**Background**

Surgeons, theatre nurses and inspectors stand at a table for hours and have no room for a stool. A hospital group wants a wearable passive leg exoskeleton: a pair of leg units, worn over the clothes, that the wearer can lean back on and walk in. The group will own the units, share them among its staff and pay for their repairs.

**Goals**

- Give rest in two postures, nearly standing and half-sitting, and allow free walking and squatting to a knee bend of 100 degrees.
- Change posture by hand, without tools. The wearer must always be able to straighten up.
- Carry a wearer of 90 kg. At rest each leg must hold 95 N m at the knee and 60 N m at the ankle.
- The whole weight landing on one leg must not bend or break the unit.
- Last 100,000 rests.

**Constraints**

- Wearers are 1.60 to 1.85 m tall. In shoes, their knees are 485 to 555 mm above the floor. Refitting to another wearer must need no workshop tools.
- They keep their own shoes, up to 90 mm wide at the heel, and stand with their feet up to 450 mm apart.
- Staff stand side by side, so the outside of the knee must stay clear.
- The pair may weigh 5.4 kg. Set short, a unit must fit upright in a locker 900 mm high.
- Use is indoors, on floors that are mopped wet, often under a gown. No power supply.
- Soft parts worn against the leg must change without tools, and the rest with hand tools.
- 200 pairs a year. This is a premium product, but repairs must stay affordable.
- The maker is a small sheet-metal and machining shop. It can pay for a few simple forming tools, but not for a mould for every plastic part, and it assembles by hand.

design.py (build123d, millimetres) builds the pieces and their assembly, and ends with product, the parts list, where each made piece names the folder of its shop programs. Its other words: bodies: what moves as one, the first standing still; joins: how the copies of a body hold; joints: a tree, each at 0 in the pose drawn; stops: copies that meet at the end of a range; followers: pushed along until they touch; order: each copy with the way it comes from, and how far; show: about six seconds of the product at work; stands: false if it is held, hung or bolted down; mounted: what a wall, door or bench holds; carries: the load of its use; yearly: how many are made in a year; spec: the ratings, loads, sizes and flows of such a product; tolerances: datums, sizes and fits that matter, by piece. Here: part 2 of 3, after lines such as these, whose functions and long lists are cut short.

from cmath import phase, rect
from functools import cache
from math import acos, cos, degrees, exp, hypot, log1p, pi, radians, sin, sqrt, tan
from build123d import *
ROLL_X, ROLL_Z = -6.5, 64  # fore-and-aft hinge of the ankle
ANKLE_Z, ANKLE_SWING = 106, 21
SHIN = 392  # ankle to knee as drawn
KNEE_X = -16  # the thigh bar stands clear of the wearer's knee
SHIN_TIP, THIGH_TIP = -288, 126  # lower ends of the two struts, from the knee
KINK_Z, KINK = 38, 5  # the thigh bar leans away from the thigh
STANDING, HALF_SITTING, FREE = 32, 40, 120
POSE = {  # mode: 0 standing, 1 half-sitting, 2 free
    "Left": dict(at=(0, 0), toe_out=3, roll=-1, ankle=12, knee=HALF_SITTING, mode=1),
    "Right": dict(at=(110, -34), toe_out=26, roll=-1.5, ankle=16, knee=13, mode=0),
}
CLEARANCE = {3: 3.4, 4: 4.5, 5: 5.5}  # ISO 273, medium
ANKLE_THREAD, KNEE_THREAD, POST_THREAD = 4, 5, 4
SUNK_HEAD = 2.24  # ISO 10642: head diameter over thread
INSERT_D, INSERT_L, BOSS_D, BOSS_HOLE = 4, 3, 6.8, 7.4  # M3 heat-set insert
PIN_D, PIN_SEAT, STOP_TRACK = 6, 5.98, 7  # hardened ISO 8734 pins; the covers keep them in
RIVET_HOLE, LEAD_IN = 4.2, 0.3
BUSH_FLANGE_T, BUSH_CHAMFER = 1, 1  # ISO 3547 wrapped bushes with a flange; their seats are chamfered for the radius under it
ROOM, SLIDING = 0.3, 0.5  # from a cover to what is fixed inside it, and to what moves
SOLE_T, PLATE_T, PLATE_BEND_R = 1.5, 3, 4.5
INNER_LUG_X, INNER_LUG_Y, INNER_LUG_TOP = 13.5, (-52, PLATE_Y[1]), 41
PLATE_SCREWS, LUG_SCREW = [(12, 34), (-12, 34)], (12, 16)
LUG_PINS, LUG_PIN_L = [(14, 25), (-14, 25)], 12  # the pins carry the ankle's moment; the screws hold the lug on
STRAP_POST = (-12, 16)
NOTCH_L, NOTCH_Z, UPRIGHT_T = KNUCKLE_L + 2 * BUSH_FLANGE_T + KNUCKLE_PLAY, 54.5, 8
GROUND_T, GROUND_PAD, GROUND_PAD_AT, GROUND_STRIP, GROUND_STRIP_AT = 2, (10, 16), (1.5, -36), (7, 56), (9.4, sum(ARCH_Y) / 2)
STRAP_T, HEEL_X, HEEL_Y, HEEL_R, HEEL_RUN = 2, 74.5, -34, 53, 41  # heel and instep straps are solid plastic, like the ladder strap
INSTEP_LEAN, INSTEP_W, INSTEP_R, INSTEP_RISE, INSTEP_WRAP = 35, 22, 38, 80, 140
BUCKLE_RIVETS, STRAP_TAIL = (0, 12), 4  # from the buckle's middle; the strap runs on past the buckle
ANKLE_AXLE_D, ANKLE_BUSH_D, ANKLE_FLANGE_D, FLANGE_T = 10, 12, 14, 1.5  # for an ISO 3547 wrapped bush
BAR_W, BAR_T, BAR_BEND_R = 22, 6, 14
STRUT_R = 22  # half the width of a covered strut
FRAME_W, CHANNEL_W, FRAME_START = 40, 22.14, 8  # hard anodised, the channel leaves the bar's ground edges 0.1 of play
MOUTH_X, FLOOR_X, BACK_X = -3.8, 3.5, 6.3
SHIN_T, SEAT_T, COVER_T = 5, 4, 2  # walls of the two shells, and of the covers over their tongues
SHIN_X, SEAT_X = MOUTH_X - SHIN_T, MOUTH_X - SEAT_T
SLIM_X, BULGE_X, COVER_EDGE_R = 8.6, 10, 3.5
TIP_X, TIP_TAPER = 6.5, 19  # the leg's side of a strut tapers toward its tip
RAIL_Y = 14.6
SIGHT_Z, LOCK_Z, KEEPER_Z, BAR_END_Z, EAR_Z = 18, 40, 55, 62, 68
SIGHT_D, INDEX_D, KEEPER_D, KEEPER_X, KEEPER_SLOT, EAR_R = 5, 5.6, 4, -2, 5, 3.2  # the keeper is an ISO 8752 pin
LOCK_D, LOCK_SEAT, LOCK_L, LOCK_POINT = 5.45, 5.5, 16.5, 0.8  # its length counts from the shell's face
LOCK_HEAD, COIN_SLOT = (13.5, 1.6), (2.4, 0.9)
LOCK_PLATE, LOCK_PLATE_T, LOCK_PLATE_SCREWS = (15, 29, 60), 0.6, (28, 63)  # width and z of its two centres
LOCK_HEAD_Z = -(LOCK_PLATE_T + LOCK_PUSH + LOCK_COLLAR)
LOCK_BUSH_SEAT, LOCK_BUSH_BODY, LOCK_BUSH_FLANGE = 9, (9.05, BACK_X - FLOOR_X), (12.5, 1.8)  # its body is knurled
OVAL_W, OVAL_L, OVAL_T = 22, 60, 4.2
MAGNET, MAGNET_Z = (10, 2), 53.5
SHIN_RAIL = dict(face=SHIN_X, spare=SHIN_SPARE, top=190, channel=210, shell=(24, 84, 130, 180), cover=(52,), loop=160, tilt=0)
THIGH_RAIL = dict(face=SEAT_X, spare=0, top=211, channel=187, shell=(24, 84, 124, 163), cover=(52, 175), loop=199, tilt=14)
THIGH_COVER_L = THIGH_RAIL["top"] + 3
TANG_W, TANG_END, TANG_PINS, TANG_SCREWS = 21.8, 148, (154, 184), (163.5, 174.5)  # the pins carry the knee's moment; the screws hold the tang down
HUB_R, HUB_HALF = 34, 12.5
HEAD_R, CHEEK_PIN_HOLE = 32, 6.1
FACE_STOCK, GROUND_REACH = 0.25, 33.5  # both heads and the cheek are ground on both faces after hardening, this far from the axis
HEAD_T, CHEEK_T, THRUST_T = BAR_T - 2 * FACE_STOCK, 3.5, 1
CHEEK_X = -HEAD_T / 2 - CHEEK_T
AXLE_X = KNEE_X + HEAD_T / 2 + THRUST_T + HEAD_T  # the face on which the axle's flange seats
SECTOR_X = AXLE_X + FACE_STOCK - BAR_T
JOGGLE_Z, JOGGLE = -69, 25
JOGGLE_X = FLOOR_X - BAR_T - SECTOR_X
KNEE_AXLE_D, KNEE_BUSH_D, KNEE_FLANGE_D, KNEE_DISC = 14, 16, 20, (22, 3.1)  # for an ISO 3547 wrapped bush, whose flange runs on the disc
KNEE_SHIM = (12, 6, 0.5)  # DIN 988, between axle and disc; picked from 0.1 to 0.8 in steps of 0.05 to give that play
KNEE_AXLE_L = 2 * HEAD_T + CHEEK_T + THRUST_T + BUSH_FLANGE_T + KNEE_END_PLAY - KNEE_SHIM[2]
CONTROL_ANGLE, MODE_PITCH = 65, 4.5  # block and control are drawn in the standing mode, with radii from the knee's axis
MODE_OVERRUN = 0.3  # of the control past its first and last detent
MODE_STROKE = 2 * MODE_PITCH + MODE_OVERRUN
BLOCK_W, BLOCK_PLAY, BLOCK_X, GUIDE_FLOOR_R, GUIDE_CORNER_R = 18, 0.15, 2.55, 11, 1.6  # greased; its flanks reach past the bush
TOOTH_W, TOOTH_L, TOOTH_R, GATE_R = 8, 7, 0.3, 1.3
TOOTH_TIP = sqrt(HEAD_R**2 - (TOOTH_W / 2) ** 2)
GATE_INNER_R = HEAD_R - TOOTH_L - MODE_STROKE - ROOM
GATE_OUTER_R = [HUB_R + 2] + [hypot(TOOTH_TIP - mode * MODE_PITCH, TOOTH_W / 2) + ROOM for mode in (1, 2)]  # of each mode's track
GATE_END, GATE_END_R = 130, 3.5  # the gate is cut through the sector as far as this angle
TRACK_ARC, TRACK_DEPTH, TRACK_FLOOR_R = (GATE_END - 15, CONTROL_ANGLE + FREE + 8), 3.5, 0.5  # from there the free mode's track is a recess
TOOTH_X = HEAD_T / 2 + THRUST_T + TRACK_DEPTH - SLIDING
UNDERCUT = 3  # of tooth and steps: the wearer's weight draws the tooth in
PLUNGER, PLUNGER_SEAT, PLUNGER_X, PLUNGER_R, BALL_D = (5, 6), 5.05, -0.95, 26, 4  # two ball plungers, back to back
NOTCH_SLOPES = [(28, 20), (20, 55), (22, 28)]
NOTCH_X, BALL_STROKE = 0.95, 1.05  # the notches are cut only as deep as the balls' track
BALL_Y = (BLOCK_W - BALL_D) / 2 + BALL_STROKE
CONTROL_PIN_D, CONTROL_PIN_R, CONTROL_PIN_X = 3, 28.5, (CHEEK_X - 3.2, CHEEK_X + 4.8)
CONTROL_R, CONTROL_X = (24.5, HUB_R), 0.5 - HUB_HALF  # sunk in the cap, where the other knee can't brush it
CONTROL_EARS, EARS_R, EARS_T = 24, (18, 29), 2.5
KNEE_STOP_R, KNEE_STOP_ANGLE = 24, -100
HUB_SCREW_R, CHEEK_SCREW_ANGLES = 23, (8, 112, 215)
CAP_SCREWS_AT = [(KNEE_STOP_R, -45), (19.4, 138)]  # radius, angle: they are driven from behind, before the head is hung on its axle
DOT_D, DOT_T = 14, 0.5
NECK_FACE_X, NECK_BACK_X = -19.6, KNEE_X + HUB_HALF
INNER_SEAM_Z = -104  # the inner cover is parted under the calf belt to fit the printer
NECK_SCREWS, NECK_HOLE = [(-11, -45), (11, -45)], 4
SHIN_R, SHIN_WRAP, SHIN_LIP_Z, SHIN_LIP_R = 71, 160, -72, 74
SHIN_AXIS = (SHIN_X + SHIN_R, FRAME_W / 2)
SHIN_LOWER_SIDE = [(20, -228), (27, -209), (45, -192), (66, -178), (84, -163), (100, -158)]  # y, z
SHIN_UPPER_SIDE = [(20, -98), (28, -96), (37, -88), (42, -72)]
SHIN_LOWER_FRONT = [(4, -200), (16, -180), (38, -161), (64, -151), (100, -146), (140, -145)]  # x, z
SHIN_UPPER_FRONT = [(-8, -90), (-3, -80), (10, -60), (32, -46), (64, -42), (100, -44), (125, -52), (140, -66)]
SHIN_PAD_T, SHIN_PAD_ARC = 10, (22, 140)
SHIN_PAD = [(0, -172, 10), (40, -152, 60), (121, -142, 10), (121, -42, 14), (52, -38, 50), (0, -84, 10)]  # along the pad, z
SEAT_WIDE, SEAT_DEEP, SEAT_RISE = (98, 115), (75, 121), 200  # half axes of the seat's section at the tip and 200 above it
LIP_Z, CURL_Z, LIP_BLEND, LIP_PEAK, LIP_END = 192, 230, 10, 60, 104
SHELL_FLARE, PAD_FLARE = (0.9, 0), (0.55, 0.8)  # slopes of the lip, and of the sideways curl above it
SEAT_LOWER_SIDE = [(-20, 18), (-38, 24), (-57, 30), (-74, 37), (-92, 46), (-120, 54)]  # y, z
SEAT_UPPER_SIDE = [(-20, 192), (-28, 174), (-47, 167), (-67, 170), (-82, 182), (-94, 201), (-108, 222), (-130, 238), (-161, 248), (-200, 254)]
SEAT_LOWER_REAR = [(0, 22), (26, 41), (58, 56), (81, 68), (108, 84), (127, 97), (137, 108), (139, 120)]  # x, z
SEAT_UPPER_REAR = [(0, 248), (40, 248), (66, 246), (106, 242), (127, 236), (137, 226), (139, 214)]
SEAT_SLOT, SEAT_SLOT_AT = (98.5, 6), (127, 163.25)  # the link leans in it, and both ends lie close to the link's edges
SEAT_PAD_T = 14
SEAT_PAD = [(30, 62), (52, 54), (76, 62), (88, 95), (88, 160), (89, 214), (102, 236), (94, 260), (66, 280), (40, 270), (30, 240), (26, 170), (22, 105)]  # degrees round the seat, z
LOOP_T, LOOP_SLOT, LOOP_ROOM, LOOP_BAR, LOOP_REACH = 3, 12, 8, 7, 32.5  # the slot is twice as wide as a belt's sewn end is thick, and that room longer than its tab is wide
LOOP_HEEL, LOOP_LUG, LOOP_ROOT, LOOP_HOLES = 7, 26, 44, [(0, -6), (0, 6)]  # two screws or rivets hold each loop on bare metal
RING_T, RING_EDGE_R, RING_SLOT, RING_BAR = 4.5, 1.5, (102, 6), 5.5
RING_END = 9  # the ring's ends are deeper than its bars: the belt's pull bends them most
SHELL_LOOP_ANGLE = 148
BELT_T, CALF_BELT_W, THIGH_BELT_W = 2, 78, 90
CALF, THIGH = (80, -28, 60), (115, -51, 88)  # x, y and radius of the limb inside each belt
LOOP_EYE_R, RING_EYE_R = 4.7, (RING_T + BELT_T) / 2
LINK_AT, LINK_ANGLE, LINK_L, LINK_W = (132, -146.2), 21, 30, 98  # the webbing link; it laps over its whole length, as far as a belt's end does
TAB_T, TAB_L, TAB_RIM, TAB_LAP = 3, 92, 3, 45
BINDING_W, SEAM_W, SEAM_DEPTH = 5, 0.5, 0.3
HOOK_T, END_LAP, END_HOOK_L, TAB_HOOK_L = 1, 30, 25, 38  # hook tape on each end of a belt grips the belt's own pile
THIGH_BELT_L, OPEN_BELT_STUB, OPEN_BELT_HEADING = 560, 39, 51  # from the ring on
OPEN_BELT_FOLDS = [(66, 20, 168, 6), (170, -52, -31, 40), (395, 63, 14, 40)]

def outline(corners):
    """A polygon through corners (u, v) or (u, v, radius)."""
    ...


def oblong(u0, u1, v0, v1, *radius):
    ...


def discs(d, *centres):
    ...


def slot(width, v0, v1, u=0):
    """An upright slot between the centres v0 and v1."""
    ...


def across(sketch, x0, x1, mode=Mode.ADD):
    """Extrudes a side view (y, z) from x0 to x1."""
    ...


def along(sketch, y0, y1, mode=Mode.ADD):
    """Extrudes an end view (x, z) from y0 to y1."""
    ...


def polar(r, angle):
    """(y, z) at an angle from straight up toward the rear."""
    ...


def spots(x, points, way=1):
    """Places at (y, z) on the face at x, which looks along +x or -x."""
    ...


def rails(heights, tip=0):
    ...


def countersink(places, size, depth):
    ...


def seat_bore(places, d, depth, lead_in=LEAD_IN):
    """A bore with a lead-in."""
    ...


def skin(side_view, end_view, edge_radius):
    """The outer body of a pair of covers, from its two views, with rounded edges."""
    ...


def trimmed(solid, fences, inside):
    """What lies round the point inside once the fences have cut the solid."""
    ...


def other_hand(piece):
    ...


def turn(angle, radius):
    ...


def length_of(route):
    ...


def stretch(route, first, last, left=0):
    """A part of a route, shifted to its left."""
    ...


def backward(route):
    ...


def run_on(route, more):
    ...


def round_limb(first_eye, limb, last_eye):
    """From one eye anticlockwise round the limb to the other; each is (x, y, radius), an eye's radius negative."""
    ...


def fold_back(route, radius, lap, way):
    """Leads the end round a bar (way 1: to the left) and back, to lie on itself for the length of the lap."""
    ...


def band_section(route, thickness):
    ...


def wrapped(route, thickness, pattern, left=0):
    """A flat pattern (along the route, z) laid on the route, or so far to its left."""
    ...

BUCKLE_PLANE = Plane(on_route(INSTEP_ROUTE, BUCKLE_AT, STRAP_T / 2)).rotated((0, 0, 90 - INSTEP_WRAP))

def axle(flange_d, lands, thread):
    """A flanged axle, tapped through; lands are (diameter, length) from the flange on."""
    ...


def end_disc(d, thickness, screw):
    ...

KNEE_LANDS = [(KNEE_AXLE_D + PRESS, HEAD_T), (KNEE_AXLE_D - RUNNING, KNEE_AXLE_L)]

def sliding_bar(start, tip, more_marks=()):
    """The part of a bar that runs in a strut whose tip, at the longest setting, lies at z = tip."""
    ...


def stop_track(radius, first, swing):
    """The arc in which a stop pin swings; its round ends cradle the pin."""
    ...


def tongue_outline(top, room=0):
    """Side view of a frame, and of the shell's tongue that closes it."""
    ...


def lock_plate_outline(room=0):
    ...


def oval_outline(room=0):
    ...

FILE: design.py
def make_oval_cap():
    """x = 0 is the shell's face."""
    head_top = LOCK_HEAD_Z - LOCK_HEAD[1]
    with BuildPart() as cap:
        across(oval_outline(), -OVAL_T, 0)
        fillet(cap.faces().sort_by(Axis.X)[0].edges(), 1.8)
        across(lock_plate_outline(SLIDING), -LOCK_PLATE_T - ROOM, 0, Mode.SUBTRACT)
        across(discs(LOCK_HEAD[0] + 2 * SLIDING, (0, LOCK_Z)), head_top - 0.2, 0, Mode.SUBTRACT)
        # Its key enters the coin slot: the cap seats only on a pin that is home and turned, and keeps it from turning back
        across(slot(COIN_SLOT[0] - 2 * ROOM, LOCK_Z - 5, LOCK_Z + 5), -OVAL_T, head_top + COIN_SLOT[1] - 0.2)
        pockets = discs(MAGNET[0] + 0.2, (0, MAGNET_Z)) + discs(6.6, *[(0, z) for z in LOCK_PLATE_SCREWS])
        across(pockets, -LOCK_PLATE_T - MAGNET[1], 0, Mode.SUBTRACT)  # a magnet keeps it on the lock plate
        across(outline([(-4.5, SIGHT_Z + 2, 0.8), (0, SIGHT_Z - 4, 0.8), (4.5, SIGHT_Z + 2, 0.8)]), -OVAL_T, 0, Mode.SUBTRACT)
    return cap.part


def pierce_tongue(rail, tip):
    """The holes by which a shell closes its frame and carries the lock."""
    face = rail["face"]
    seat_bore(spots(face, [(0, tip + LOCK_Z)], -1), LOCK_SEAT, MOUTH_X - face)
    across(discs(3, *[(0, tip + z) for z in LOCK_PLATE_SCREWS]), face - 1, 0, Mode.SUBTRACT)
    across(discs(SIGHT_D, (0, tip + SIGHT_Z)), face - 1, 0, Mode.SUBTRACT)
    across(discs(BOSS_HOLE, *rails(rail["cover"], tip)), face - 1, 0, Mode.SUBTRACT)
    countersink(spots(face, rails(rail["shell"], tip), -1), 4, MOUTH_X - face)


def dress_outer_cover(rail, tip):
    """The oval opening with its finger dish, and the bosses that reach through the shell."""
    bosses, face = rails(rail["cover"], tip), rail["face"] - COVER_T
    across(discs(BOSS_D, *bosses), rail["face"], MOUTH_X - 0.1)
    across(discs(INSERT_D, *bosses), face + 1, 0, Mode.SUBTRACT)
    across(Pos(0, tip) * oval_outline(SLIDING), face, 0, Mode.SUBTRACT)
    dish_r, dish_depth = 50, 0.9
    with Locations((face + dish_depth - dish_r, 0, tip + LOCK_Z + OVAL_L / 2 - 3)):
        Sphere(dish_r, rotation=(0, 0, 180), mode=Mode.SUBTRACT)


def dress_inner_cover(rail, tip, loop):
    """It shuts the lock bush in, the lock pin's tip shows between its screws, and the belt loop's lug reaches through to the frame."""
    across(discs(LOCK_BUSH_FLANGE[0] + 2 * SLIDING, (0, tip + LOCK_Z)), 0, BACK_X + LOCK_BUSH_FLANGE[1] + ROOM, Mode.SUBTRACT)
    across(discs(LOCK_SEAT + 2 * SLIDING, (0, tip + LOCK_Z)), 0, BULGE_X, Mode.SUBTRACT)
    countersink(spots(BULGE_X, rails(rail["cover"], tip)), 3, 6)
    extrude(loop * (Plane.YZ.offset(-ROOM) * loop_lug(2 * SLIDING)), amount=BULGE_X, dir=(1, 0, 0), mode=Mode.SUBTRACT)


def strut_tip(rail, tip):
    """The corners (x, z) of a strut's lower end."""
    return [(rail["face"] - COVER_T, tip - 2), (TIP_X, tip - 2), (BULGE_X, tip + TIP_TAPER, 30)]


def hollow_strut(rail, tip):
    across(Pos(0, tip) * tongue_outline(rail["top"], ROOM), rail["face"], BACK_X, Mode.SUBTRACT)
    across(oblong(-BAR_W / 2 - 0.6, BAR_W / 2 + 0.6, tip - 1, tip + STRUT_R), MOUTH_X, FLOOR_X, Mode.SUBTRACT)


# ================================================================ shin
def sector_outline(room=0):
    """The head, the neck and the tang that is pinned in the shin frame."""
    r, half, end = HEAD_R + room, TANG_W / 2 + room, SHIN_TIP + TANG_END
    with BuildSketch() as sketch:
        Circle(r)
        add(outline([polar(r, 102), (-20.5 - room, -54, 8), (-half, -63, 6), (-half, end, 2), (half, end, 2), (half, -63, 6), (19.5 + room, -54, 8), (19.5 + room, 0)]))
        fillet(sketch.vertices().sort_by_distance((20, -24))[0], 12)
    return sketch.sketch


def tooth_flank(knee, mode):
    """Where the tooth's loaded flank lies in the sector: v runs outward along it, and is 0 at the end of its flat."""
    return Rot(0, 0, CONTROL_ANGLE + knee) * Pos(-TOOTH_W / 2, TOOTH_TIP - mode * MODE_PITCH) * Rot(0, 0, UNDERCUT) * Pos(0, -TOOTH_R)


def gate_outline():
    """The opening in which the stop block's tooth travels: one track for each mode, and an undercut step for the two that carry."""

    def spot(place, u, v):
        point = (place * Pos(u, v)).position
        return point.X, point.Y

    straight = Rot(0, 0, CONTROL_ANGLE) * Pos(TOOTH_W / 2 + 1, 0)
    ends = [tooth_flank(STANDING, 0), tooth_flank(HALF_SITTING, 1) * Pos(GATE_R, 0), Rot(0, 0, GATE_END) * Pos(0, GATE_INNER_R)]
    with BuildSketch() as gate:
        for r, end in zip(GATE_OUTER_R, ends):
            with BuildSketch():
                Circle(r, mode=Mode.ADD)
                add(outline([(0, 0), spot(straight, 0, 10), spot(straight, 0, 90), spot(end, 0, 70), spot(end, 0, -12)]), mode=Mode.INTERSECT)
        add(ends[1] * slot(2 * GATE_R, -TOOTH_L, 0))  # its round end clears the tooth's corner
        Circle(GATE_INNER_R, mode=Mode.SUBTRACT)
        fillet(gate.vertices().sort_by_distance(spot(straight, 0, GATE_INNER_R))[0], GATE_R)
        for r in (GATE_INNER_R, GATE_OUTER_R[2]):
            fillet(gate.vertices().sort_by_distance(polar(r, GATE_END))[0], GATE_END_R)
    return gate.sketch


def free_track():
    """The tooth's way from the gate to the fully bent knee. Its floor ties the sector's hub to the neck."""
    (first, last), inner, outer = TRACK_ARC, GATE_INNER_R, GATE_OUTER_R[2]
    with BuildSketch() as track:
        with BuildLine(mode=Mode.PRIVATE):
            arc = CenterArc((0, 0), (inner + outer) / 2, 90 + first, last - first)
        SlotArc(arc, outer - inner)
    return track.sketch


def knee_stop_slot():
    """The stop pin's track: its ends hold the knee at straight and at fully bent."""
    return stop_track(KNEE_STOP_R, 90 + KNEE_STOP_ANGLE, FREE)


def joggle_route():
    """End view of the sector's middle, from above the knee down to the tang."""
    r = BAR_BEND_R + BAR_T / 2
    lead = r * tan(radians(JOGGLE / 2))
    ramp = JOGGLE_X / sin(radians(JOGGLE)) - 2 * lead
    return complex(SECTOR_X + BAR_T / 2, HUB_R), -1j, [(HUB_R - JOGGLE_Z - lead, 0), turn(JOGGLE, r), (ramp, 0), turn(-JOGGLE, r), (60, 0)]


def grind_head(middle):
    """Takes the stock off both faces of a head whose middle lies at that x; the wheel's corner leaves a radius."""
    for side in (-1, 1):
        along(oblong(*sorted((middle + side * HEAD_T / 2, middle + side * BAR_T)), -GROUND_REACH - 1, GROUND_REACH + 1, 1.5), -HUB_R, HUB_R, Mode.SUBTRACT)


@cache
def make_right_knee_sector():
    with BuildPart() as recess:
        across(free_track(), SECTOR_X, SECTOR_X + FACE_STOCK + TRACK_DEPTH)
        fillet(recess.faces().sort_by(Axis.X)[-1].edges(), TRACK_FLOOR_R)
    with BuildPart() as sector:
        along(band_section(joggle_route(), BAR_T), -HUB_R, HUB_R)
        across(sector_outline(), -20, 20, Mode.INTERSECT)
        across(gate_outline(), -20, 0, Mode.SUBTRACT)
        add(recess.part, mode=Mode.SUBTRACT)
        across(knee_stop_slot(), -20, 0, Mode.SUBTRACT)
        grind_head(SECTOR_X + BAR_T / 2)
        seat_bore(spots(AXLE_X, [(0, 0)]), KNEE_AXLE_D, BAR_T)
        across(discs(NECK_HOLE, *NECK_SCREWS), -20, 0, Mode.SUBTRACT)
        across(discs(4, *[(0, SHIN_TIP + z) for z in TANG_SCREWS]), -10, 10, Mode.SUBTRACT)
        seat_bore(spots(FLOOR_X, [(0, SHIN_TIP + z) for z in TANG_PINS]), PIN_SEAT, BAR_T)
    return sector.part


def make_left_knee_sector():
    return other_hand(make_right_knee_sector())


@cache
def shin_housing():
    with BuildSketch() as side_view:
        with BuildLine():
            hub = CenterArc((0, 0), HUB_R, -35, 225)
            Spline(hub @ 1, (-24, -90), tangents=(hub % 1, (0, -1)))
            Spline((-24, -90), (-STRUT_R, SHIN_TIP + STRUT_R), tangents=((0, -1), (0, -1)))
            CenterArc((0, SHIN_TIP + STRUT_R), STRUT_R, 180, 180)
            Line((STRUT_R, SHIN_TIP + STRUT_R), (STRUT_R, -38))
            Spline((STRUT_R, -38), hub @ 0, tangents=((0, 1), hub % 0))
        make_face()
    end_view = outline([(NECK_FACE_X, 40), (NECK_FACE_X, -71, 20), (SHIN_X - COVER_T, -97, 20), *strut_tip(SHIN_RAIL, SHIN_TIP),
                        (BULGE_X, -215, 100), (SLIM_X, -185, 100), (SLIM_X, -93, 14), (NECK_BACK_X, -66, 14), (NECK_BACK_X, 40)])
    with BuildPart() as sector_room:
        across(sector_outline(0.5), -20, 20)
        along(outline([(SECTOR_X - 0.2, 40), (SECTOR_X - 0.2, -71), (MOUTH_X, -93), (MOUTH_X, -110), (FLOOR_X + 0.5, -110), (FLOOR_X + 0.5, -89), (SECTOR_X + BAR_T, -65), (SECTOR_X + BAR_T, 40)]), -40, 40, Mode.INTERSECT)
    with BuildPart() as housing:
        add(skin(side_view.sketch, end_view, COVER_EDGE_R))
        hollow_strut(SHIN_RAIL, SHIN_TIP)
        add(sector_room.part, mode=Mode.SUBTRACT)
    return housing.part


def shin_seam():
    """End view of all that lies on the leg's side of the seam between the shin covers."""
    return outline([(SECTOR_X, 40), (SECTOR_X, -70), (MOUTH_X + 1, -93), (MOUTH_X + 1, -300), (20, -300), (20, 40)])


@cache
def make_right_shin_outer_cover():
    with BuildPart() as cover:
        add(shin_housing())
        along(shin_seam(), -40, 40, Mode.SUBTRACT)
        across(discs(2 * HUB_R + 2.4), -30, 0, Mode.SUBTRACT)
        across(Rot(0, 0, FREE) * oblong(-BAR_W / 2 - 2.5, 40, 0, 70), -30, 0, Mode.SUBTRACT)  # the thigh bar folds down to here
        across(oblong(0, 30, SHIN_LOWER_SIDE[0][1], SHIN_TIP + SHIN_RAIL["top"] + 1), SHIN_X, 0, Mode.SUBTRACT)  # the shell leaves here
        across(discs(INSERT_D, *NECK_SCREWS), NECK_FACE_X + 1.5, 0, Mode.SUBTRACT)
        dress_outer_cover(SHIN_RAIL, SHIN_TIP)
    return cover.part


def make_left_shin_outer_cover():
    return other_hand(make_right_shin_outer_cover())


@cache
def make_right_shin_inner_cover():
    with BuildPart() as cover:
        add(shin_housing())
        along(shin_seam() & oblong(-30, 30, SHIN_TIP - 1, INNER_SEAM_Z - ROOM), -40, 40, Mode.INTERSECT)
        dress_inner_cover(SHIN_RAIL, SHIN_TIP, CALF_LOOP)
    return cover.part


def make_left_shin_inner_cover():
    return other_hand(make_right_shin_inner_cover())


@cache
def make_right_knee_inner_cover():
    with BuildPart() as cover:
        add(shin_housing())
        along(shin_seam() & oblong(-30, 30, INNER_SEAM_Z, HUB_R + 1), -40, 40, Mode.INTERSECT)
        across(discs(KNEE_FLANGE_D + 1.5), SECTOR_X, SECTOR_X + BAR_T + FLANGE_T + ROOM, Mode.SUBTRACT)
        countersink(spots(NECK_BACK_X, NECK_SCREWS), 3, 5)
    return cover.part


def make_left_knee_inner_cover():
    return other_hand(make_right_knee_inner_cover())


def shin_wall(depth):
    """The shell's upright profile (radius, z) so far inside its outer face: straight, then the lip."""
    return complex(SHIN_R - depth, SHIN_TIP), 1j, [(SHIN_LIP_Z - SHIN_TIP, 0), turn(-32, SHIN_LIP_R + depth)]


def beyond(curve, *corners):
    """What is trimmed off: the area between a smooth rim and the given corners."""
    with BuildSketch() as scrap:
        with BuildLine():
            Spline(*curve)
            Polyline(curve[-1], *corners, curve[0])
        make_face()
    return scrap.sketch


SHELL_LOOP = Pos(*SHIN_AXIS, SHIN_TIP + SHIN_RAIL["loop"]) * Rot(0, 0, 180 - SHELL_LOOP_ANGLE) * Pos(SHIN_R, 0, 0) * Rot(180, 0, 0)


@cache
def make_right_shin_shell():
    with BuildPart() as shell:
        revolve(Plane((*SHIN_AXIS, 0), (-1, 0, 0), (0, 1, 0)) * band_section(shin_wall(SHIN_T / 2), SHIN_T), Axis((*SHIN_AXIS, 0), (0, 0, -1)), SHIN_WRAP)
        across(beyond(SHIN_LOWER_SIDE, (100, -300), (0, -300), (0, SHIN_LOWER_SIDE[0][1])), -20, SHIN_AXIS[0], Mode.SUBTRACT)
        across(beyond(SHIN_UPPER_SIDE, (0, SHIN_UPPER_SIDE[-1][1]), (0, SHIN_UPPER_SIDE[0][1])), -30, SHIN_AXIS[0], Mode.SUBTRACT)
        along(beyond(SHIN_LOWER_FRONT, (140, -300), (4, -300)), 0, 120, Mode.SUBTRACT)
        along(beyond(SHIN_UPPER_FRONT, (160, -66), (160, 0), (-40, 0)), 0, 120, Mode.SUBTRACT)
        across(Pos(0, SHIN_TIP) * tongue_outline(SHIN_RAIL["top"]), SHIN_X, MOUTH_X)
        pierce_tongue(SHIN_RAIL, SHIN_TIP)
        with Locations(*[SHELL_LOOP * place for place in spots(0, LOOP_HOLES)]):
            Hole(RIVET_HOLE / 2, 2 * SHIN_T)
    return shell.part


def make_left_shin_shell():
    return other_hand(make_right_shin_shell())


def shin_pad_route():
    r, (first, last) = SHIN_R - SHIN_T - SHIN_PAD_T / 2, SHIN_PAD_ARC
    outward = rect(1, radians(180 - first))
    return complex(*SHIN_AXIS) + r * outward, -1j * outward, [turn(first - last, r)]


@cache
def make_right_shin_pad():
    with BuildPart() as pad:
        add(wrapped(shin_pad_route(), SHIN_PAD_T, outline(SHIN_PAD)))
    return pad.part


def make_left_shin_pad():
    return other_hand(make_right_shin_pad())


# ================================================================ knee
CHEEK_SCREWS = [polar(HUB_SCREW_R, angle) for angle in CHEEK_SCREW_ANGLES]
CAP_SCREWS = [polar(*place) for place in CAP_SCREWS_AT]
KNEE_STOP = polar(KNEE_STOP_R, KNEE_STOP_ANGLE)


def saddle(width, floor_r):
    """A strip that runs outward from a circle round the bush, and reaches past it on both sides."""
    with BuildSketch() as strip:
        add(oblong(-width / 2, width / 2, 0, HEAD_R + 6))
        Circle(floor_r, mode=Mode.SUBTRACT)
        fillet(strip.vertices().group_by(Axis.Y)[0], GUIDE_CORNER_R)
    return strip.sketch


def block_slot(stock=0):
    """The stop block's guide."""
    return Rot(0, 0, CONTROL_ANGLE) * saddle(BLOCK_W - 2 * stock, GUIDE_FLOOR_R + stock)


def detent_track():
    """A notch for each mode in both walls of the guide, and a lead-in at the rim. Each flank touches the seated ball, and neighbours meet in crests."""
    flanks = [(BALL_Y + BALL_D / 2 + ROOM, 0)]  # y at r = 0, and its rise with r
    for mode, slopes in enumerate(NOTCH_SLOPES):
        for side, slope in zip((-1, 1), slopes):
            rise = side * tan(radians(slope))
            flanks.append((BALL_Y + BALL_D / 2 / cos(radians(slope)) - rise * (PLUNGER_R - mode * MODE_PITCH), rise))
    y, rise = flanks[1]
    flanks.insert(1, (y + rise * (2 * PLUNGER_R + MODE_PITCH), -rise))
    wall = [(flanks[0][0], HUB_R + 2)]
    for (y, rise), (next_y, next_rise) in zip(flanks, flanks[1:]):
        r = (next_y - y) / (rise - next_rise)
        wall.append((y + rise * r, r, GUIDE_CORNER_R) if next_rise > rise else (y + rise * r, r))
    wall.append((next_y + next_rise * (r - MODE_PITCH), r - MODE_PITCH, GUIDE_CORNER_R))
    return Rot(0, 0, CONTROL_ANGLE) * outline(wall[::-1] + [(-y, *rest) for y, *rest in wall])


def head_outline(top):
    with BuildSketch() as head:
        Circle(HEAD_R)
        add(oblong(-BAR_W / 2, BAR_W / 2, 0, top))
        fillet(head.vertices().filter_by_position(Axis.Y, 20, HEAD_R), 6)
    return head.sketch


LEANING = Pos(0, 0, KINK_Z) * Rot(0, -KINK, 0) * Pos(0, 0, -KINK_Z)


@cache
def make_right_thigh_bar():
    r = BAR_BEND_R + BAR_T / 2
    lead = r * tan(radians(KINK / 2))
    with BuildPart() as bar:
        across(head_outline(KINK_Z - lead), -BAR_T / 2, BAR_T / 2)
        along(band_section((complex(0, KINK_Z - lead), 1j, [turn(KINK, r)]), BAR_T), -BAR_W / 2, BAR_W / 2)
        add(LEANING * sliding_bar(KINK_Z + lead, THIGH_TIP))
        across(block_slot(), -BAR_T, BAR_T, Mode.SUBTRACT)
        across(detent_track(), -BAR_T, NOTCH_X, Mode.SUBTRACT)
        grind_head(0)
        seat_bore(spots(-HEAD_T / 2, [(0, 0)], -1), KNEE_BUSH_D, BAR_T)
        seat_bore(spots(-HEAD_T / 2, [KNEE_STOP], -1), PIN_SEAT, BAR_T)
        countersink(spots(HEAD_T / 2, CHEEK_SCREWS + CAP_SCREWS), 3, BAR_T)
    return bar.part


def make_left_thigh_bar():
    return other_hand(make_right_thigh_bar())


def make_knee_cheek():
    with BuildPart() as cheek:
        with BuildSketch(Plane.YZ.offset(-CHEEK_T / 2)):
            Circle(HEAD_R)
            for opening in (block_slot(), discs(CHEEK_PIN_HOLE, KNEE_STOP), discs(3, *CHEEK_SCREWS), discs(CLEARANCE[3], *CAP_SCREWS)):
                add(opening, mode=Mode.SUBTRACT)
        extrude(amount=CHEEK_T)
        seat_bore([spots(side * CHEEK_T / 2, [(0, 0)], side)[0] for side in (-1, 1)], KNEE_BUSH_D, CHEEK_T, BUSH_CHAMFER)  # either face may lie outward
    return cheek.part


def make_knee_axle():
    return axle(KNEE_FLANGE_D, KNEE_LANDS, KNEE_THREAD)


def make_knee_disc():
    return end_disc(*KNEE_DISC, KNEE_THREAD)


def make_knee_thrust_plate():
    """Lies between head and sector over their whole faces, and turns with the stop pin."""
    with BuildPart() as plate:
        with BuildSketch(Plane.YZ.offset(-THRUST_T / 2)):
            Circle(HEAD_R)
            tooth_way = Rot(0, 0, CONTROL_ANGLE) * oblong(-TOOTH_W / 2 - 1, TOOTH_W / 2 + 1, HEAD_R - TOOTH_L - MODE_STROKE - 1, HUB_R, 1)
            for opening in (tooth_way, discs(KNEE_AXLE_D + 0.3), discs(PIN_D + 0.2, KNEE_STOP), discs(BOSS_HOLE, *CAP_SCREWS)):
                add(opening, mode=Mode.SUBTRACT)
        extrude(amount=THRUST_T)
    return plate.part


def block_outline():
    with BuildSketch() as sketch:
        add(Pos(0, MODE_STROKE + ROOM) * saddle(BLOCK_W - BLOCK_PLAY, GUIDE_FLOOR_R))
        Circle(HEAD_R, mode=Mode.INTERSECT)
        fillet(sketch.vertices().group_by(Axis.Y)[-1], 0.5)
    return sketch.sketch


def tooth_outline():
    """A dovetail, widest at its tip."""
    flank = [(TOOTH_W / 2 + (r - TOOTH_TIP) * tan(radians(UNDERCUT)), r) for r in (HEAD_R - TOOTH_L, HUB_R)]
    with BuildSketch() as sketch:
        add(outline(flank + [(-y, r) for y, r in reversed(flank)]))
        Circle(HEAD_R, mode=Mode.INTERSECT)
        fillet(sketch.vertices(), TOOTH_R)
    return sketch.sketch


def plunger_seat(end):
    """The mouth of a plunger's seat in the block's upper (1) or lower (-1) flank, looking out."""
    return Pos(PLUNGER_X, end * (BLOCK_W - BLOCK_PLAY) / 2, PLUNGER_R) * Rot(-90 * end, 0, 0)

def make_stop_block():
    with BuildPart() as block:
        across(block_outline(), CHEEK_X, BLOCK_X)
        across(tooth_outline(), BLOCK_X, TOOTH_X)
        with Locations(plunger_seat(-1), plunger_seat(1)):
            Hole(PLUNGER_SEAT / 2, PLUNGER[1])
        across(discs(CONTROL_PIN_D, (0, CONTROL_PIN_R)), CHEEK_X, CONTROL_PIN_X[1] + ROOM, Mode.SUBTRACT)
    return block.part


def make_mode_control():
    """The red slider. Its long ears ride on the cheek, under the cap."""
    half = BLOCK_W / 2 - SLIDING
    ear = [(half, CONTROL_R[0]), (half + 1, EARS_R[0], 1), (CONTROL_EARS / 2, EARS_R[0], 1), (CONTROL_EARS / 2, EARS_R[1])]
    with BuildPart() as control:
        across(oblong(-half, half, CONTROL_R[0], 40), CONTROL_X, HEAD_T / 2 - SLIDING)
        across(discs(2 * CONTROL_R[1]), -20, 20, Mode.INTERSECT)
        fillet(control.faces().sort_by(Axis.X)[0].edges().sort_by(Axis.Z)[-1], 2.5)
        across(outline(ear + [(-y, *rest) for y, *rest in reversed(ear)]), CHEEK_X - EARS_T, CHEEK_X)
        across(discs(2 * HEAD_R + 0.4), CHEEK_X, BAR_T, Mode.SUBTRACT)
        across(discs(CONTROL_PIN_D, (0, CONTROL_PIN_R)), CONTROL_PIN_X[0] - ROOM, CHEEK_X, Mode.SUBTRACT)
        across(oblong(-6, 6, CONTROL_R[0] + 1.5, CONTROL_R[0] + 5.5, 1.5), CONTROL_X, CONTROL_X + 1.2, Mode.SUBTRACT)  # a fingertip draws it out by this dimple
        across(oblong(-5, 5, HEAD_R, 40) - discs(2 * CONTROL_R[1] - 0.8), CONTROL_X + 4, 0, Mode.SUBTRACT)  # and pushes it in by this pad
    return control.part


@cache
def make_right_knee_cap():
    inmost, notch_r, notch_depth = CONTROL_R[0] - MODE_STROKE, 8, 3
    with BuildPart() as cap:
        across(discs(2 * HUB_R), -HUB_HALF, BAR_T / 2 - ROOM)
        fillet(cap.faces().sort_by(Axis.X)[0].edges(), 2.5)
        across(discs(2 * HEAD_R + 1), CHEEK_X, BAR_T, Mode.SUBTRACT)
        across(oblong(-BAR_W / 2 - 3, BAR_W / 2 + 3, 0, 40), -BAR_T / 2 - ROOM, BAR_T, Mode.SUBTRACT)
        across(discs(KNEE_DISC[0] + 1.4), 1.5 - HUB_HALF, 0, Mode.SUBTRACT)
        across(discs(DOT_D - 2.4), -HUB_HALF, 0, Mode.SUBTRACT)  # the axle screw is checked here
        across(discs(DOT_D + 0.6), -HUB_HALF, DOT_T - HUB_HALF, Mode.SUBTRACT)
        across(Rot(0, 0, CONTROL_ANGLE) * oblong(-BLOCK_W / 2, BLOCK_W / 2, inmost, 40), -HUB_HALF, BAR_T, Mode.SUBTRACT)
        across(Rot(0, 0, CONTROL_ANGLE) * oblong(-BLOCK_W / 2 - 1, BLOCK_W / 2 + 1, 0, HEAD_R - 1), CHEEK_X - 1, CHEEK_X, Mode.SUBTRACT)  # clear of the block over its whole way
        for end in (-1, 1):
            ear_way = oblong(*sorted((end * (BLOCK_W / 2 - 1), end * (CONTROL_EARS / 2 + SLIDING))), EARS_R[0] - MODE_STROKE - 2, EARS_R[1] + MODE_OVERRUN)
            across(Rot(0, 0, CONTROL_ANGLE) * ear_way, CHEEK_X - EARS_T - ROOM, CHEEK_X, Mode.SUBTRACT)
        with Locations((notch_depth - notch_r - HUB_HALF, *polar(inmost + 2, CONTROL_ANGLE))):
            Sphere(notch_r, rotation=(0, 0, 180), mode=Mode.SUBTRACT)  # a fingertip gets behind the control here
        across(discs(INSERT_D, *CHEEK_SCREWS), CHEEK_X - 2, 0, Mode.SUBTRACT)  # room for the screws' tips
        across(discs(INSERT_D, *CAP_SCREWS), 1.1 - HUB_HALF, 0, Mode.SUBTRACT)
    return cap.part


def make_left_knee_cap():
    return other_hand(make_right_knee_cap())


def make_knee_dot():
    with BuildPart() as dot:
        extrude(discs(DOT_D), amount=DOT_T)
    return dot.part


# ================================================================ thigh
@cache
def thigh_housing():
    with BuildSketch() as side_view:
        add(discs(2 * STRUT_R, (0, STRUT_R)))
        add(outline([(-STRUT_R, STRUT_R), (STRUT_R, STRUT_R), (STRUT_R, THIGH_COVER_L, 4), (-STRUT_R, THIGH_COVER_L, 4)]))
    end_view = outline([*strut_tip(THIGH_RAIL, 0), (BULGE_X, THIGH_COVER_L + 5), (SEAT_X - COVER_T, THIGH_COVER_L + 5)])
    with BuildPart() as housing:
        add(skin(side_view.sketch, end_view, COVER_EDGE_R))
        hollow_strut(THIGH_RAIL, 0)
        across(oblong(-FRAME_W / 2 - ROOM, FRAME_W / 2 + ROOM, SEAT_UPPER_SIDE[0][1] + 1, THIGH_RAIL["top"] + ROOM), SEAT_X, MOUTH_X - ROOM)
    return housing.part


@cache
def make_right_thigh_outer_cover():
    with BuildPart() as cover:
        add(thigh_housing())
        split(bisect_by=Plane.YZ.offset(MOUTH_X + 1), keep=Keep.BOTTOM)
        across(oblong(-30, 0, SEAT_LOWER_SIDE[0][1] - 1, SEAT_UPPER_SIDE[0][1] + 1), SEAT_X, 0, Mode.SUBTRACT)  # the shell leaves here
        dress_outer_cover(THIGH_RAIL, 0)
    return cover.part


def make_left_thigh_outer_cover():
    return other_hand(make_right_thigh_outer_cover())


@cache
def make_right_thigh_inner_cover():
    with BuildPart() as cover:
        add(thigh_housing())
        split(bisect_by=Plane.YZ.offset(MOUTH_X + 1), keep=Keep.TOP)
        dress_inner_cover(THIGH_RAIL, 0, THIGH_LOOP)
    return cover.part


def make_left_thigh_inner_cover():
    return other_hand(make_right_thigh_inner_cover())


def seat_point(angle, z, depth=0, flare=SHELL_FLARE):
    """A point of the seat: an ellipse that leaves the strut's rear edge, widens upward and flares into the lip. depth runs toward the thigh."""
    if depth:
        here = seat_point(angle, z, 0, flare)
        inward = (seat_point(angle, z + 0.001, 0, flare) - here).cross(seat_point(angle + 0.001, z, 0, flare) - seat_point(angle - 0.001, z, 0, flare))
        return here + inward.normalized() * depth
    wide, deep = (low + (high - low) * z / SEAT_RISE for low, high in (SEAT_WIDE, SEAT_DEEP))
    share = angle / LIP_PEAK if angle < LIP_PEAK else max(LIP_END - angle, 0) / (LIP_END - LIP_PEAK)
    lip, curl = (slope * LIP_BLEND * log1p(exp((z - start) / LIP_BLEND)) for slope, start in zip(flare, (LIP_Z, CURL_Z)))
    lip *= sin(share * pi / 2) ** 2
    return Vector(SEAT_X + wide - (wide + lip / 2 + curl) * cos(radians(angle)), -FRAME_W / 2 - (deep + lip) * sin(radians(angle)), z)


def seat_curve(z, depth, flare=SHELL_FLARE, wrap=120, count=20):
    """The seat's level section at height z."""
    points = []
    for i in range(count + 1):
        height = z
        for _ in range(12):
            point = seat_point(wrap * i / count, height, depth, flare)
            height += z - point.Z
        points.append(Vector(point.X, point.Y, z))
    tangents = [Vector(0, -(points[1] - points[0]).length), points[-1] * 1.5 - points[-2] * 2 + points[-3] * 0.5]
    return Edge.make_spline(points, tangents, parameters=list(range(count + 1)), scale=False)


SEAT_LEVELS = range(0, 301, 12)


def seat_layer(first, last, flare=SHELL_FLARE):
    """The untrimmed seat between two depths, lofted through level sections."""
    sections = []
    for z in SEAT_LEVELS:
        outer, inner = seat_curve(z, first, flare), seat_curve(z, last, flare)
        sections.append(Wire([outer, Edge.make_line(outer @ 1, inner @ 1), inner, Edge.make_line(inner @ 0, outer @ 0)]))
    return Solid.make_loft(sections)


def seat_slot():
    (length, width), (x, z) = SEAT_SLOT, SEAT_SLOT_AT
    return slot(width, z - (length - width) / 2, z + (length - width) / 2, x)


@cache
def make_right_thigh_shell():
    with BuildPart() as shell:
        add(seat_layer(0, SEAT_T))
        across(beyond(SEAT_LOWER_SIDE, (-120, -10), (0, -10), (0, SEAT_LOWER_SIDE[0][1])), -20, 200, Mode.SUBTRACT)
        across(beyond(SEAT_UPPER_SIDE, (-300, 254), (-300, 320), (0, 320), (0, SEAT_UPPER_SIDE[0][1])), -60, 200, Mode.SUBTRACT)
        along(beyond(SEAT_LOWER_REAR, SEAT_UPPER_REAR[-1], (200, SEAT_UPPER_REAR[-1][1] + 5), (200, -10), (0, -10)), -300, 0, Mode.SUBTRACT)
        along(beyond(SEAT_UPPER_REAR, (200, SEAT_UPPER_REAR[-1][1]), (200, 320), (0, 320)), -300, 0, Mode.SUBTRACT)
        across(tongue_outline(SEAT_UPPER_SIDE[0][1]), SEAT_X, MOUTH_X)
        across(oblong(-FRAME_W / 2, 0, SEAT_LOWER_SIDE[0][1], STRUT_R), SEAT_X, MOUTH_X)
        pierce_tongue(THIGH_RAIL, 0)
        along(seat_slot(), -300, 0, Mode.SUBTRACT)
    return shell.part


def make_left_thigh_shell():
    return other_hand(make_right_thigh_shell())


@cache
def make_right_thigh_pad():
    """Follows the shell, stands above its lip, and has a rounded rim."""
    middle, count = SEAT_T + SEAT_PAD_T / 2, 60
    rim = Edge.make_spline([Vector(*p) for p in SEAT_PAD], periodic=True)
    places = [rim @ (i / count) for i in range(count)]
    line = [seat_point(p.X, p.Y, middle, PAD_FLARE) for p in places]
    normals = [seat_point(p.X, p.Y, middle + 1, PAD_FLARE) - point for p, point in zip(places, line)]
    inward = [(line[(i + 1) % count] - line[i - 1]).cross(normals[i]).normalized() for i in range(count)]
    hoops = [Wire([Edge.make_spline([p + n * rise + i * (rise**2 / SEAT_PAD_T) for p, n, i in zip(line, normals, inward)], periodic=True, parameters=list(range(count + 1)))]) for rise in (-9, 0, 9)]
    with BuildPart() as pad:
        add(trimmed(seat_layer(SEAT_T, SEAT_T + SEAT_PAD_T, PAD_FLARE), [Shell.make_loft(hoops)], seat_point(60, 160, middle)))
    return pad.part


def make_left_thigh_pad():
    return other_hand(make_right_thigh_pad())


# ================================================================ belts
def ring_outline(opening, bar=0, middle=0):
    """A belt's slot with a bar of that width all round it."""
    length, width = opening
    return slot(width + 2 * bar, (width - length) / 2, (length - width) / 2, middle)


LOOP_MIDDLE = LOOP_REACH - (LOOP_BAR + LOOP_SLOT) / 2


def loop_lug(room=0):
    heel, narrow, wide = -LOOP_HEEL - room, LOOP_LUG / 2 + room, LOOP_ROOT / 2 + room
    return outline([(heel, -narrow, 5), (LOOP_MIDDLE, -wide), (LOOP_MIDDLE, wide), (heel, narrow, 5)])


def belt_loop(belt_width):
    """Its slot lets the belt's tab through, and tapers toward the bar to keep the belt in the middle."""
    opening, back = (belt_width + 2 * TAB_RIM + LOOP_ROOM, LOOP_SLOT), LOOP_MIDDLE - LOOP_SLOT / 2 - LOOP_BAR
    end = [(LOOP_MIDDLE + LOOP_SLOT / 2, belt_width / 2, 2), (LOOP_MIDDLE, opening[0] / 2, 3), (LOOP_MIDDLE - LOOP_SLOT / 2, opening[0] / 2, 4.5)]
    with BuildPart() as loop:
        with BuildSketch(Plane.YZ) as plan:
            add(ring_outline(opening, LOOP_BAR, LOOP_MIDDLE))
            add(loop_lug())
            fillet(plan.vertices().filter_by_position(Axis.X, back - 0.1, back + 0.1).filter_by_position(Axis.Y, -LOOP_ROOT / 2, LOOP_ROOT / 2), 4)
            add(outline(end + [(y, -z, r) for y, z, r in reversed(end)]), mode=Mode.SUBTRACT)
            add(discs(RIVET_HOLE, *LOOP_HOLES), mode=Mode.SUBTRACT)
        extrude(amount=LOOP_T)
    return loop.part


def make_belt_loop():
    return belt_loop(THIGH_BELT_W)


def make_calf_loop():
    return belt_loop(CALF_BELT_W)


def make_belt_ring():
    with BuildPart() as piece:
        along(ring_outline((RING_SLOT[0] + 2 * (RING_END - RING_BAR), RING_SLOT[1]), RING_BAR), -RING_T / 2, RING_T / 2)
        along(ring_outline(RING_SLOT), -RING_T, RING_T, Mode.SUBTRACT)
        fillet(piece.edges().filter_by(Axis.Y, reverse=True), RING_EDGE_R)
    return piece.part


CALF_LOOP = Pos(BACK_X, -RAIL_Y, SHIN_TIP + SHIN_RAIL["loop"]) * Rot(180, 0, 0)
THIGH_BELT = Pos(0, RAIL_Y, THIGH_RAIL["loop"]) * Rot(THIGH_RAIL["tilt"], 0, 0)
THIGH_LOOP = THIGH_BELT * Pos(BACK_X, 0)
SEAT_LINK = Pos(*LINK_AT) * Rot(0, 0, LINK_ANGLE)
RING_HALF = (RING_SLOT[1] + RING_BAR) / 2
BELT_RING = SEAT_LINK * Pos(LINK_L + RING_HALF, 0)
LINK_ROUTE = complex(0, RING_EYE_R), 1, [(LINK_L, 0), turn(-180, RING_EYE_R), (LINK_L, 0), turn(-180, RING_EYE_R + (BELT_T + HOOK_T) / 2), (LINK_L, 0)]


def bar_eye(bar, radius):
    return bar.position.X, bar.position.Y, -radius


def loop_eye(place):
    return bar_eye(place * Pos(LOOP_T / 2, LOOP_REACH), LOOP_EYE_R)


def ring_eye():
    return bar_eye(BELT_RING * Pos(RING_HALF, 0), RING_EYE_R)


def fixed_end(route, radius, lap):
    """The belt's start, led round a bar and closed on itself with hook tape."""
    return backward(fold_back(backward(route), radius, lap, 1))


def calf_route():
    return fixed_end(fold_back(round_limb(loop_eye(CALF_LOOP), CALF, loop_eye(SHELL_LOOP)), LOOP_EYE_R, TAB_LAP + 3, -1), LOOP_EYE_R, END_LAP)


def round_thigh():
    return round_limb(ring_eye(), THIGH, loop_eye(Pos(BACK_X, 0)))


def thigh_route():
    return fixed_end(stretch(fold_back(round_thigh(), LOOP_EYE_R, THIGH_BELT_L / 3, -1), 0, THIGH_BELT_L), RING_EYE_R, END_LAP)


def end_tape_route(belt):
    return stretch(belt, 0, END_HOOK_L, -(BELT_T + HOOK_T) / 2)


def tab_tape_route(belt):
    return stretch(belt, length_of(belt) - TAB_HOOK_L, length_of(belt), -(BELT_T + HOOK_T) / 2)


def tab_route(belt):
    """The tab lies on the belt's free end and runs on past it."""
    lap = stretch(belt, length_of(belt) - TAB_LAP, length_of(belt), (BELT_T + TAB_T) / 2)
    return run_on(lap, TAB_L - length_of(lap))


def tab_pattern(belt_width, inset=0):
    half, root, tip = belt_width / 2 + TAB_RIM - inset, inset, TAB_L - inset
    return outline([(root, -half, 3), (tip, -half, half - 2), (tip, half, half - 2), (root, half, 3)])


def tab_seam(belt_width):
    return tab_pattern(belt_width, BINDING_W - SEAM_W / 2) - tab_pattern(belt_width, BINDING_W + SEAM_W / 2)


def belt_tab(belt, width):
    route = tab_route(belt)
    with BuildPart() as tab:
        add(wrapped(route, TAB_T, tab_pattern(width)))
        add(wrapped(route, 2 * SEAM_DEPTH, tab_seam(width), TAB_T / 2), mode=Mode.SUBTRACT)
    return tab.part


def belt(route, width, thickness=BELT_T):
    with BuildPart() as piece:
        extrude(band_section(route, thickness), amount=width / 2, both=True)
    return piece.part


def belt_seams(width):
    return [side * (width / 2 - BINDING_W) for side in (-1, 1)]


def bound_belt(route, width):
    """A belt with the seams of its edge binding on the outside."""
    seam = band_section(stretch(route, 0, length_of(route), -BELT_T / 2), 2 * SEAM_DEPTH)
    with BuildPart() as piece:
        add(belt(route, width))
        for z in belt_seams(width):
            extrude(Pos(0, 0, z - SEAM_W / 2) * seam, amount=SEAM_W, dir=(0, 0, 1), mode=Mode.SUBTRACT)
    return piece.part


def make_calf_belt():
    return bound_belt(calf_route(), CALF_BELT_W)


def make_calf_belt_tab():
    return belt_tab(calf_route(), CALF_BELT_W)


def make_calf_end_hook_tape():
    return belt(end_tape_route(calf_route()), CALF_BELT_W, HOOK_T)


def make_calf_tab_hook_tape():
    return belt(tab_tape_route(calf_route()), CALF_BELT_W, HOOK_T)


def make_belt_link():
    return belt(LINK_ROUTE, LINK_W)


def make_link_hook_tape():
    """Between the link's two ends, on the thigh's side, where the leg presses it shut."""
    end = length_of(LINK_ROUTE)
    return belt(stretch(LINK_ROUTE, end - END_HOOK_L, end, -(BELT_T + HOOK_T) / 2), LINK_W, HOOK_T)


def make_right_thigh_belt():
    return bound_belt(thigh_route(), THIGH_BELT_W)


def make_right_thigh_belt_tab():
    return belt_tab(thigh_route(), THIGH_BELT_W)


def make_right_thigh_end_hook_tape():
    return belt(end_tape_route(thigh_route()), THIGH_BELT_W, HOOK_T)


def make_right_thigh_tab_hook_tape():
    return belt(tab_tape_route(thigh_route()), THIGH_BELT_W, HOOK_T)


@cache
def open_belt():
    """The hanging belt: its fixed end, and the place of its flat before and after each fold."""
    heading = rect(1, radians(OPEN_BELT_HEADING))
    start = complex(*ring_eye()[:2]) + 1j * heading * RING_EYE_R
    stub = fixed_end((start, heading, [(OPEN_BELT_STUB, 0)]), RING_EYE_R, END_LAP)
    flat = Plane((start.real, start.imag, 0), (heading.real, heading.imag, 0), (heading.imag, -heading.real, 0))
    places = [flat.location]
    for s, skew, angle, r in OPEN_BELT_FOLDS:
        line, half, up = Pos(s, 0) * Rot(0, 0, skew), abs(radians(angle)) * r / 2, r if angle > 0 else -r
        places.append(places[-1] * line * Pos(-half, 0, up) * Rot(0, -angle, 0) * Pos(-half, 0, -up) * line.inverse())
    return stub, places


def belt_panel(plan):
    """A flat stretch of the thigh belt, with its seams."""
    with BuildPart() as panel:
        extrude(plan, amount=BELT_T / 2, both=True)
        for y in belt_seams(THIGH_BELT_W):
            across(oblong(y - SEAM_W / 2, y + SEAM_W / 2, BELT_T / 2 - SEAM_DEPTH, BELT_T), 0, THIGH_BELT_L, Mode.SUBTRACT)
    return panel.part


def make_left_thigh_belt():
    stub, places = open_belt()
    half_w, begin, slant = THIGH_BELT_W / 2, OPEN_BELT_STUB / 2, 0
    section = [(half_w, BELT_T / 2), (half_w, -BELT_T / 2), (-half_w, -BELT_T / 2), (-half_w, BELT_T / 2)]
    section += [(y + side * SEAM_W / 2, BELT_T / 2 - sunk * SEAM_DEPTH) for y in belt_seams(THIGH_BELT_W) for side, sunk in ((-1, 0), (-1, 1), (1, 1), (1, 0))]
    with BuildPart() as piece:
        add(bound_belt(stub, THIGH_BELT_W))
        for (s, skew, angle, r), place in zip([*OPEN_BELT_FOLDS, (THIGH_BELT_L, 0, 0, 0)], places):
            half, up, lean = abs(radians(angle)) * r / 2, r if angle > 0 else -r, tan(radians(skew))
            reach = half / cos(radians(skew))
            panel = outline([(begin + slant * half_w, -half_w), (s - reach + lean * half_w, -half_w), (s - reach - lean * half_w, half_w), (begin - slant * half_w, half_w)])
            add(place * belt_panel(panel))
            if angle:
                rule = Plane.YZ * outline([(y / cos(radians(skew)), z) for y, z in section])
                axis = place * Pos(s, 0) * Rot(0, 0, skew) * Pos(-half, 0, up)
                loft([axis * Rot(0, -angle * k / 12, 0) * Pos(0, half * lean * (1 - k / 6), -up) * rule for k in range(13)])
            begin, slant = s + reach, lean
    return other_hand(piece.part)


def make_left_thigh_belt_tab():
    with BuildPart() as tab:
        extrude(tab_pattern(THIGH_BELT_W), amount=TAB_T)
        extrude(Pos(0, 0, TAB_T) * tab_seam(THIGH_BELT_W), amount=SEAM_DEPTH, both=True, mode=Mode.SUBTRACT)
    return tab.part


def make_left_thigh_end_hook_tape():
    return other_hand(belt(end_tape_route(open_belt()[0]), THIGH_BELT_W, HOOK_T))


def make_left_thigh_tab_hook_tape():
    with BuildPart() as tape:
        extrude(oblong(-TAB_HOOK_L, 0, -THIGH_BELT_W / 2, THIGH_BELT_W / 2), amount=HOOK_T)
    return tape.part


# ================================================================ standard parts
def hex_socket(size, top):
    key = {3: 2, 4: 2.5, 5: 3}[size]
    with BuildSketch(Plane.XY.offset(top)) as socket:
        RegularPolygon(key / 2, 6, major_radius=False)
    extrude(socket.sketch, amount=-key * 0.55, mode=Mode.SUBTRACT)


def make_sunk_screw(size, length):
    """ISO 10642"""
    r, head = size / 2, SUNK_HEAD * size / 2
    with BuildPart() as screw:
        revolve(Plane.XZ * outline([(0, 0), (0, -length), (0.8 * r, -length), (r, 0.2 * r - length), (r, r - head), (head, 0)]))
        hex_socket(size, 0)
    return screw.part


def make_button_screw(size, length):
    """ISO 7380"""
    with BuildPart() as screw:
        with BuildSketch(Plane.XZ):
            with BuildLine():
                rim, crown = (0.95 * size, 0.08 * size), (0.38 * size, 0.55 * size)
                Polyline(crown, (0, crown[1]), (0, -length), (0.38 * size, -length), (size / 2, 0.12 * size - length), (size / 2, 0), (rim[0], 0), rim)
                RadiusArc(crown, rim, 1.1 * size)
            make_face()
        revolve()
        hex_socket(size, crown[1])
    return screw.part


def make_dowel(length):
    """ISO 8734"""
    with BuildPart() as pin:
        extrude(discs(PIN_D), amount=length)
        chamfer(pin.edges().filter_by(GeomType.CIRCLE), 0.6)
    return pin.part


def make_spring_pin(d, length):
    """ISO 8752"""
    with BuildPart() as pin:
        extrude(discs(d), amount=length)
        chamfer(pin.edges().filter_by(GeomType.CIRCLE), 0.3)
        Hole(0.3 * d)
    return pin.part


def make_rivet(grip):
    with BuildPart() as rivet:
        with BuildSketch(Plane.XZ):
            with BuildLine():
                Polyline((3.5, 0), (2, 0), (2, -grip), (3.5, -grip))
                RadiusArc((3.5, -grip), (0, -grip - 2.4), 3.8)
                Line((0, -grip - 2.4), (0, 2.4))
                RadiusArc((0, 2.4), (3.5, 0), 3.8)
            make_face()
        revolve()
    return rivet.part


def make_magnet():
    with BuildPart() as magnet:
        extrude(discs(MAGNET[0]), amount=MAGNET[1])
    return magnet.part


def make_detent_plunger():
    """The sleeve of a bought ball plunger; its crimped lip keeps ball and spring in."""
    (d, length), bore = PLUNGER, BALL_D / 2 + 0.05
    with BuildPart() as sleeve:
        revolve(Plane.XZ * outline([(0, -length), (d / 2 - LEAD_IN, -length), (d / 2, LEAD_IN - length), (d / 2, 0), (bore - 0.2, 0), (bore, -0.7), (bore, 0.5 - length), (0, 0.5 - length)]))
    return sleeve.part


def make_detent_ball():
    with BuildPart() as ball:
        Sphere(BALL_D / 2)
    return ball.part


# ================================================================ placing
def frames(side):
    pose = POSE[side]
    foot = Rot(0, 0, -pose["toe_out"])
    ankle = foot * Pos(ROLL_X, 0, ROLL_Z) * Rot(0, pose["roll"], 0) * Pos(-ROLL_X, 0, -ROLL_Z)
    lower_bar = ankle * Pos(0, 0, ANKLE_Z) * Rot(-pose["ankle"], 0, 0)
    shin = lower_bar * Pos(0, 0, SHIN)
    knee = shin * Pos(KNEE_X, 0, 0) * Rot(pose["knee"], 0, 0)
    block = knee * Rot(CONTROL_ANGLE, 0, 0) * Pos(0, 0, -pose["mode"] * MODE_PITCH)
    thigh, shin_tip = knee * LEANING * Pos(0, 0, THIGH_TIP), shin * Pos(0, 0, SHIN_TIP)
    return {"foot": foot, "ankle": ankle, "lower bar": lower_bar, "shin": shin, "hub": knee, "block": block, "upper ball": block, "lower ball": block, "thigh": thigh,
            "shin pin": shin_tip, "shin cap": shin_tip, "thigh pin": thigh, "thigh cap": thigh}


def placed(side, link, place=Pos(), flip="x"):
    """A place on the floor plan. On the left it is the mirror image, with the piece's own axis flip reversed."""
    plane = Plane(frames(side)[link] * place)
    if side == "Left":
        origin, x_dir, z_dir = (Vector(-v.X, v.Y, v.Z) for v in (plane.origin, plane.x_dir, plane.z_dir))
        plane = Plane(origin, -x_dir if flip == "x" else x_dir, -z_dir if flip == "z" else z_dir)
    return Pos(*POSE[side]["at"]) * plane.location


def point(side, link, x=0, y=0, z=0):
    return list(placed(side, link, Pos(x, y, z)).position)


def way(side, link, x=0, y=0, z=0):
    return list(Vector(point(side, link, x, y, z)) - Vector(point(side, link)))


def on(link, places):
    return [(link, place) for place in places]


def struts(place):
    """The same places on the shin and on the thigh; place(rail) lists them from the strut's tip."""
    return on("shin", [Pos(0, 0, SHIN_TIP) * p for p in place(SHIN_RAIL)]) + on("thigh", place(THIGH_RAIL))


INSTEP = Pos(HEEL_X, *STRAP_POST) * Rot(90 - INSTEP_LEAN, 0, 0)
CALF_BELT = Pos(0, 0, CALF_LOOP.position.Z)
DETENTS = {"upper": 1, "lower": -1}
KNEE_DISC_X = AXLE_X - KNEE_AXLE_L - KNEE_SHIM[2]
HANDED = {  # pieces with a left and a right form, and the link on which each is drawn
    "sole plate": "foot", "foot outer cover": "foot", "foot inner cover": "foot", "ankle outer cover": "ankle", "ankle inner cover": "ankle",
    "knee sector": "shin", "shin outer cover": "shin", "shin inner cover": "shin", "knee inner cover": "shin", "shin shell": "shin", "shin pad": "shin",
    "thigh bar": "hub", "knee cap": "hub", "thigh outer cover": "thigh", "thigh inner cover": "thigh", "thigh shell": "thigh", "thigh pad": "thigh",
    "thigh belt": "thigh", "thigh belt tab": "thigh", "thigh end hook tape": "thigh", "thigh tab hook tape": "thigh",
}
SHARED = {  # pieces that serve both legs: the axis reversed on the left, and their places in one unit
    "Sole pad": ("z", on("foot", [Pos(0, 0, SOLE_T / 2)])),
    "Ground pad": ("x", on("foot", [Pos(*GROUND_PAD_AT)])),
    "Ground strip": ("x", on("foot", [Pos(*GROUND_STRIP_AT)])),
    "Foot upright": ("y", on("foot", [Pos()])),
    "Plate screw with thread lock": ("x", on("foot", spots(INNER_LUG_X + PLATE_T, PLATE_SCREWS))),
    "Lug pin": ("x", on("foot", spots(INNER_LUG_X - UPRIGHT_T, LUG_PINS))),
    "Roll pin": ("x", on("foot", [Pos(ROLL_X, -20, ROLL_Z) * Rot(-90, 0, 0)])),
    "Heel strap": ("x", on("foot", [Pos(HEEL_X, HEEL_Y)])),
    "Instep strap": ("z", on("foot", [INSTEP])),
    "Instep pad": ("z", on("foot", [INSTEP])),
    "Ladder strap": ("z", on("foot", [INSTEP])),
    "Ratchet buckle": ("z", on("foot", [INSTEP * BUCKLE_PLANE.location])),
    "Buckle rivet": ("x", on("foot", [INSTEP * BUCKLE_PLANE.location * Pos(s, 2) * Rot(-90, 0, 0) for s in BUCKLE_RIVETS])),
    "Buckle washer": ("x", on("foot", [INSTEP * BUCKLE_PLANE.location * Pos(s, -STRAP_T) * Rot(90, 0, 0) for s in BUCKLE_RIVETS])),
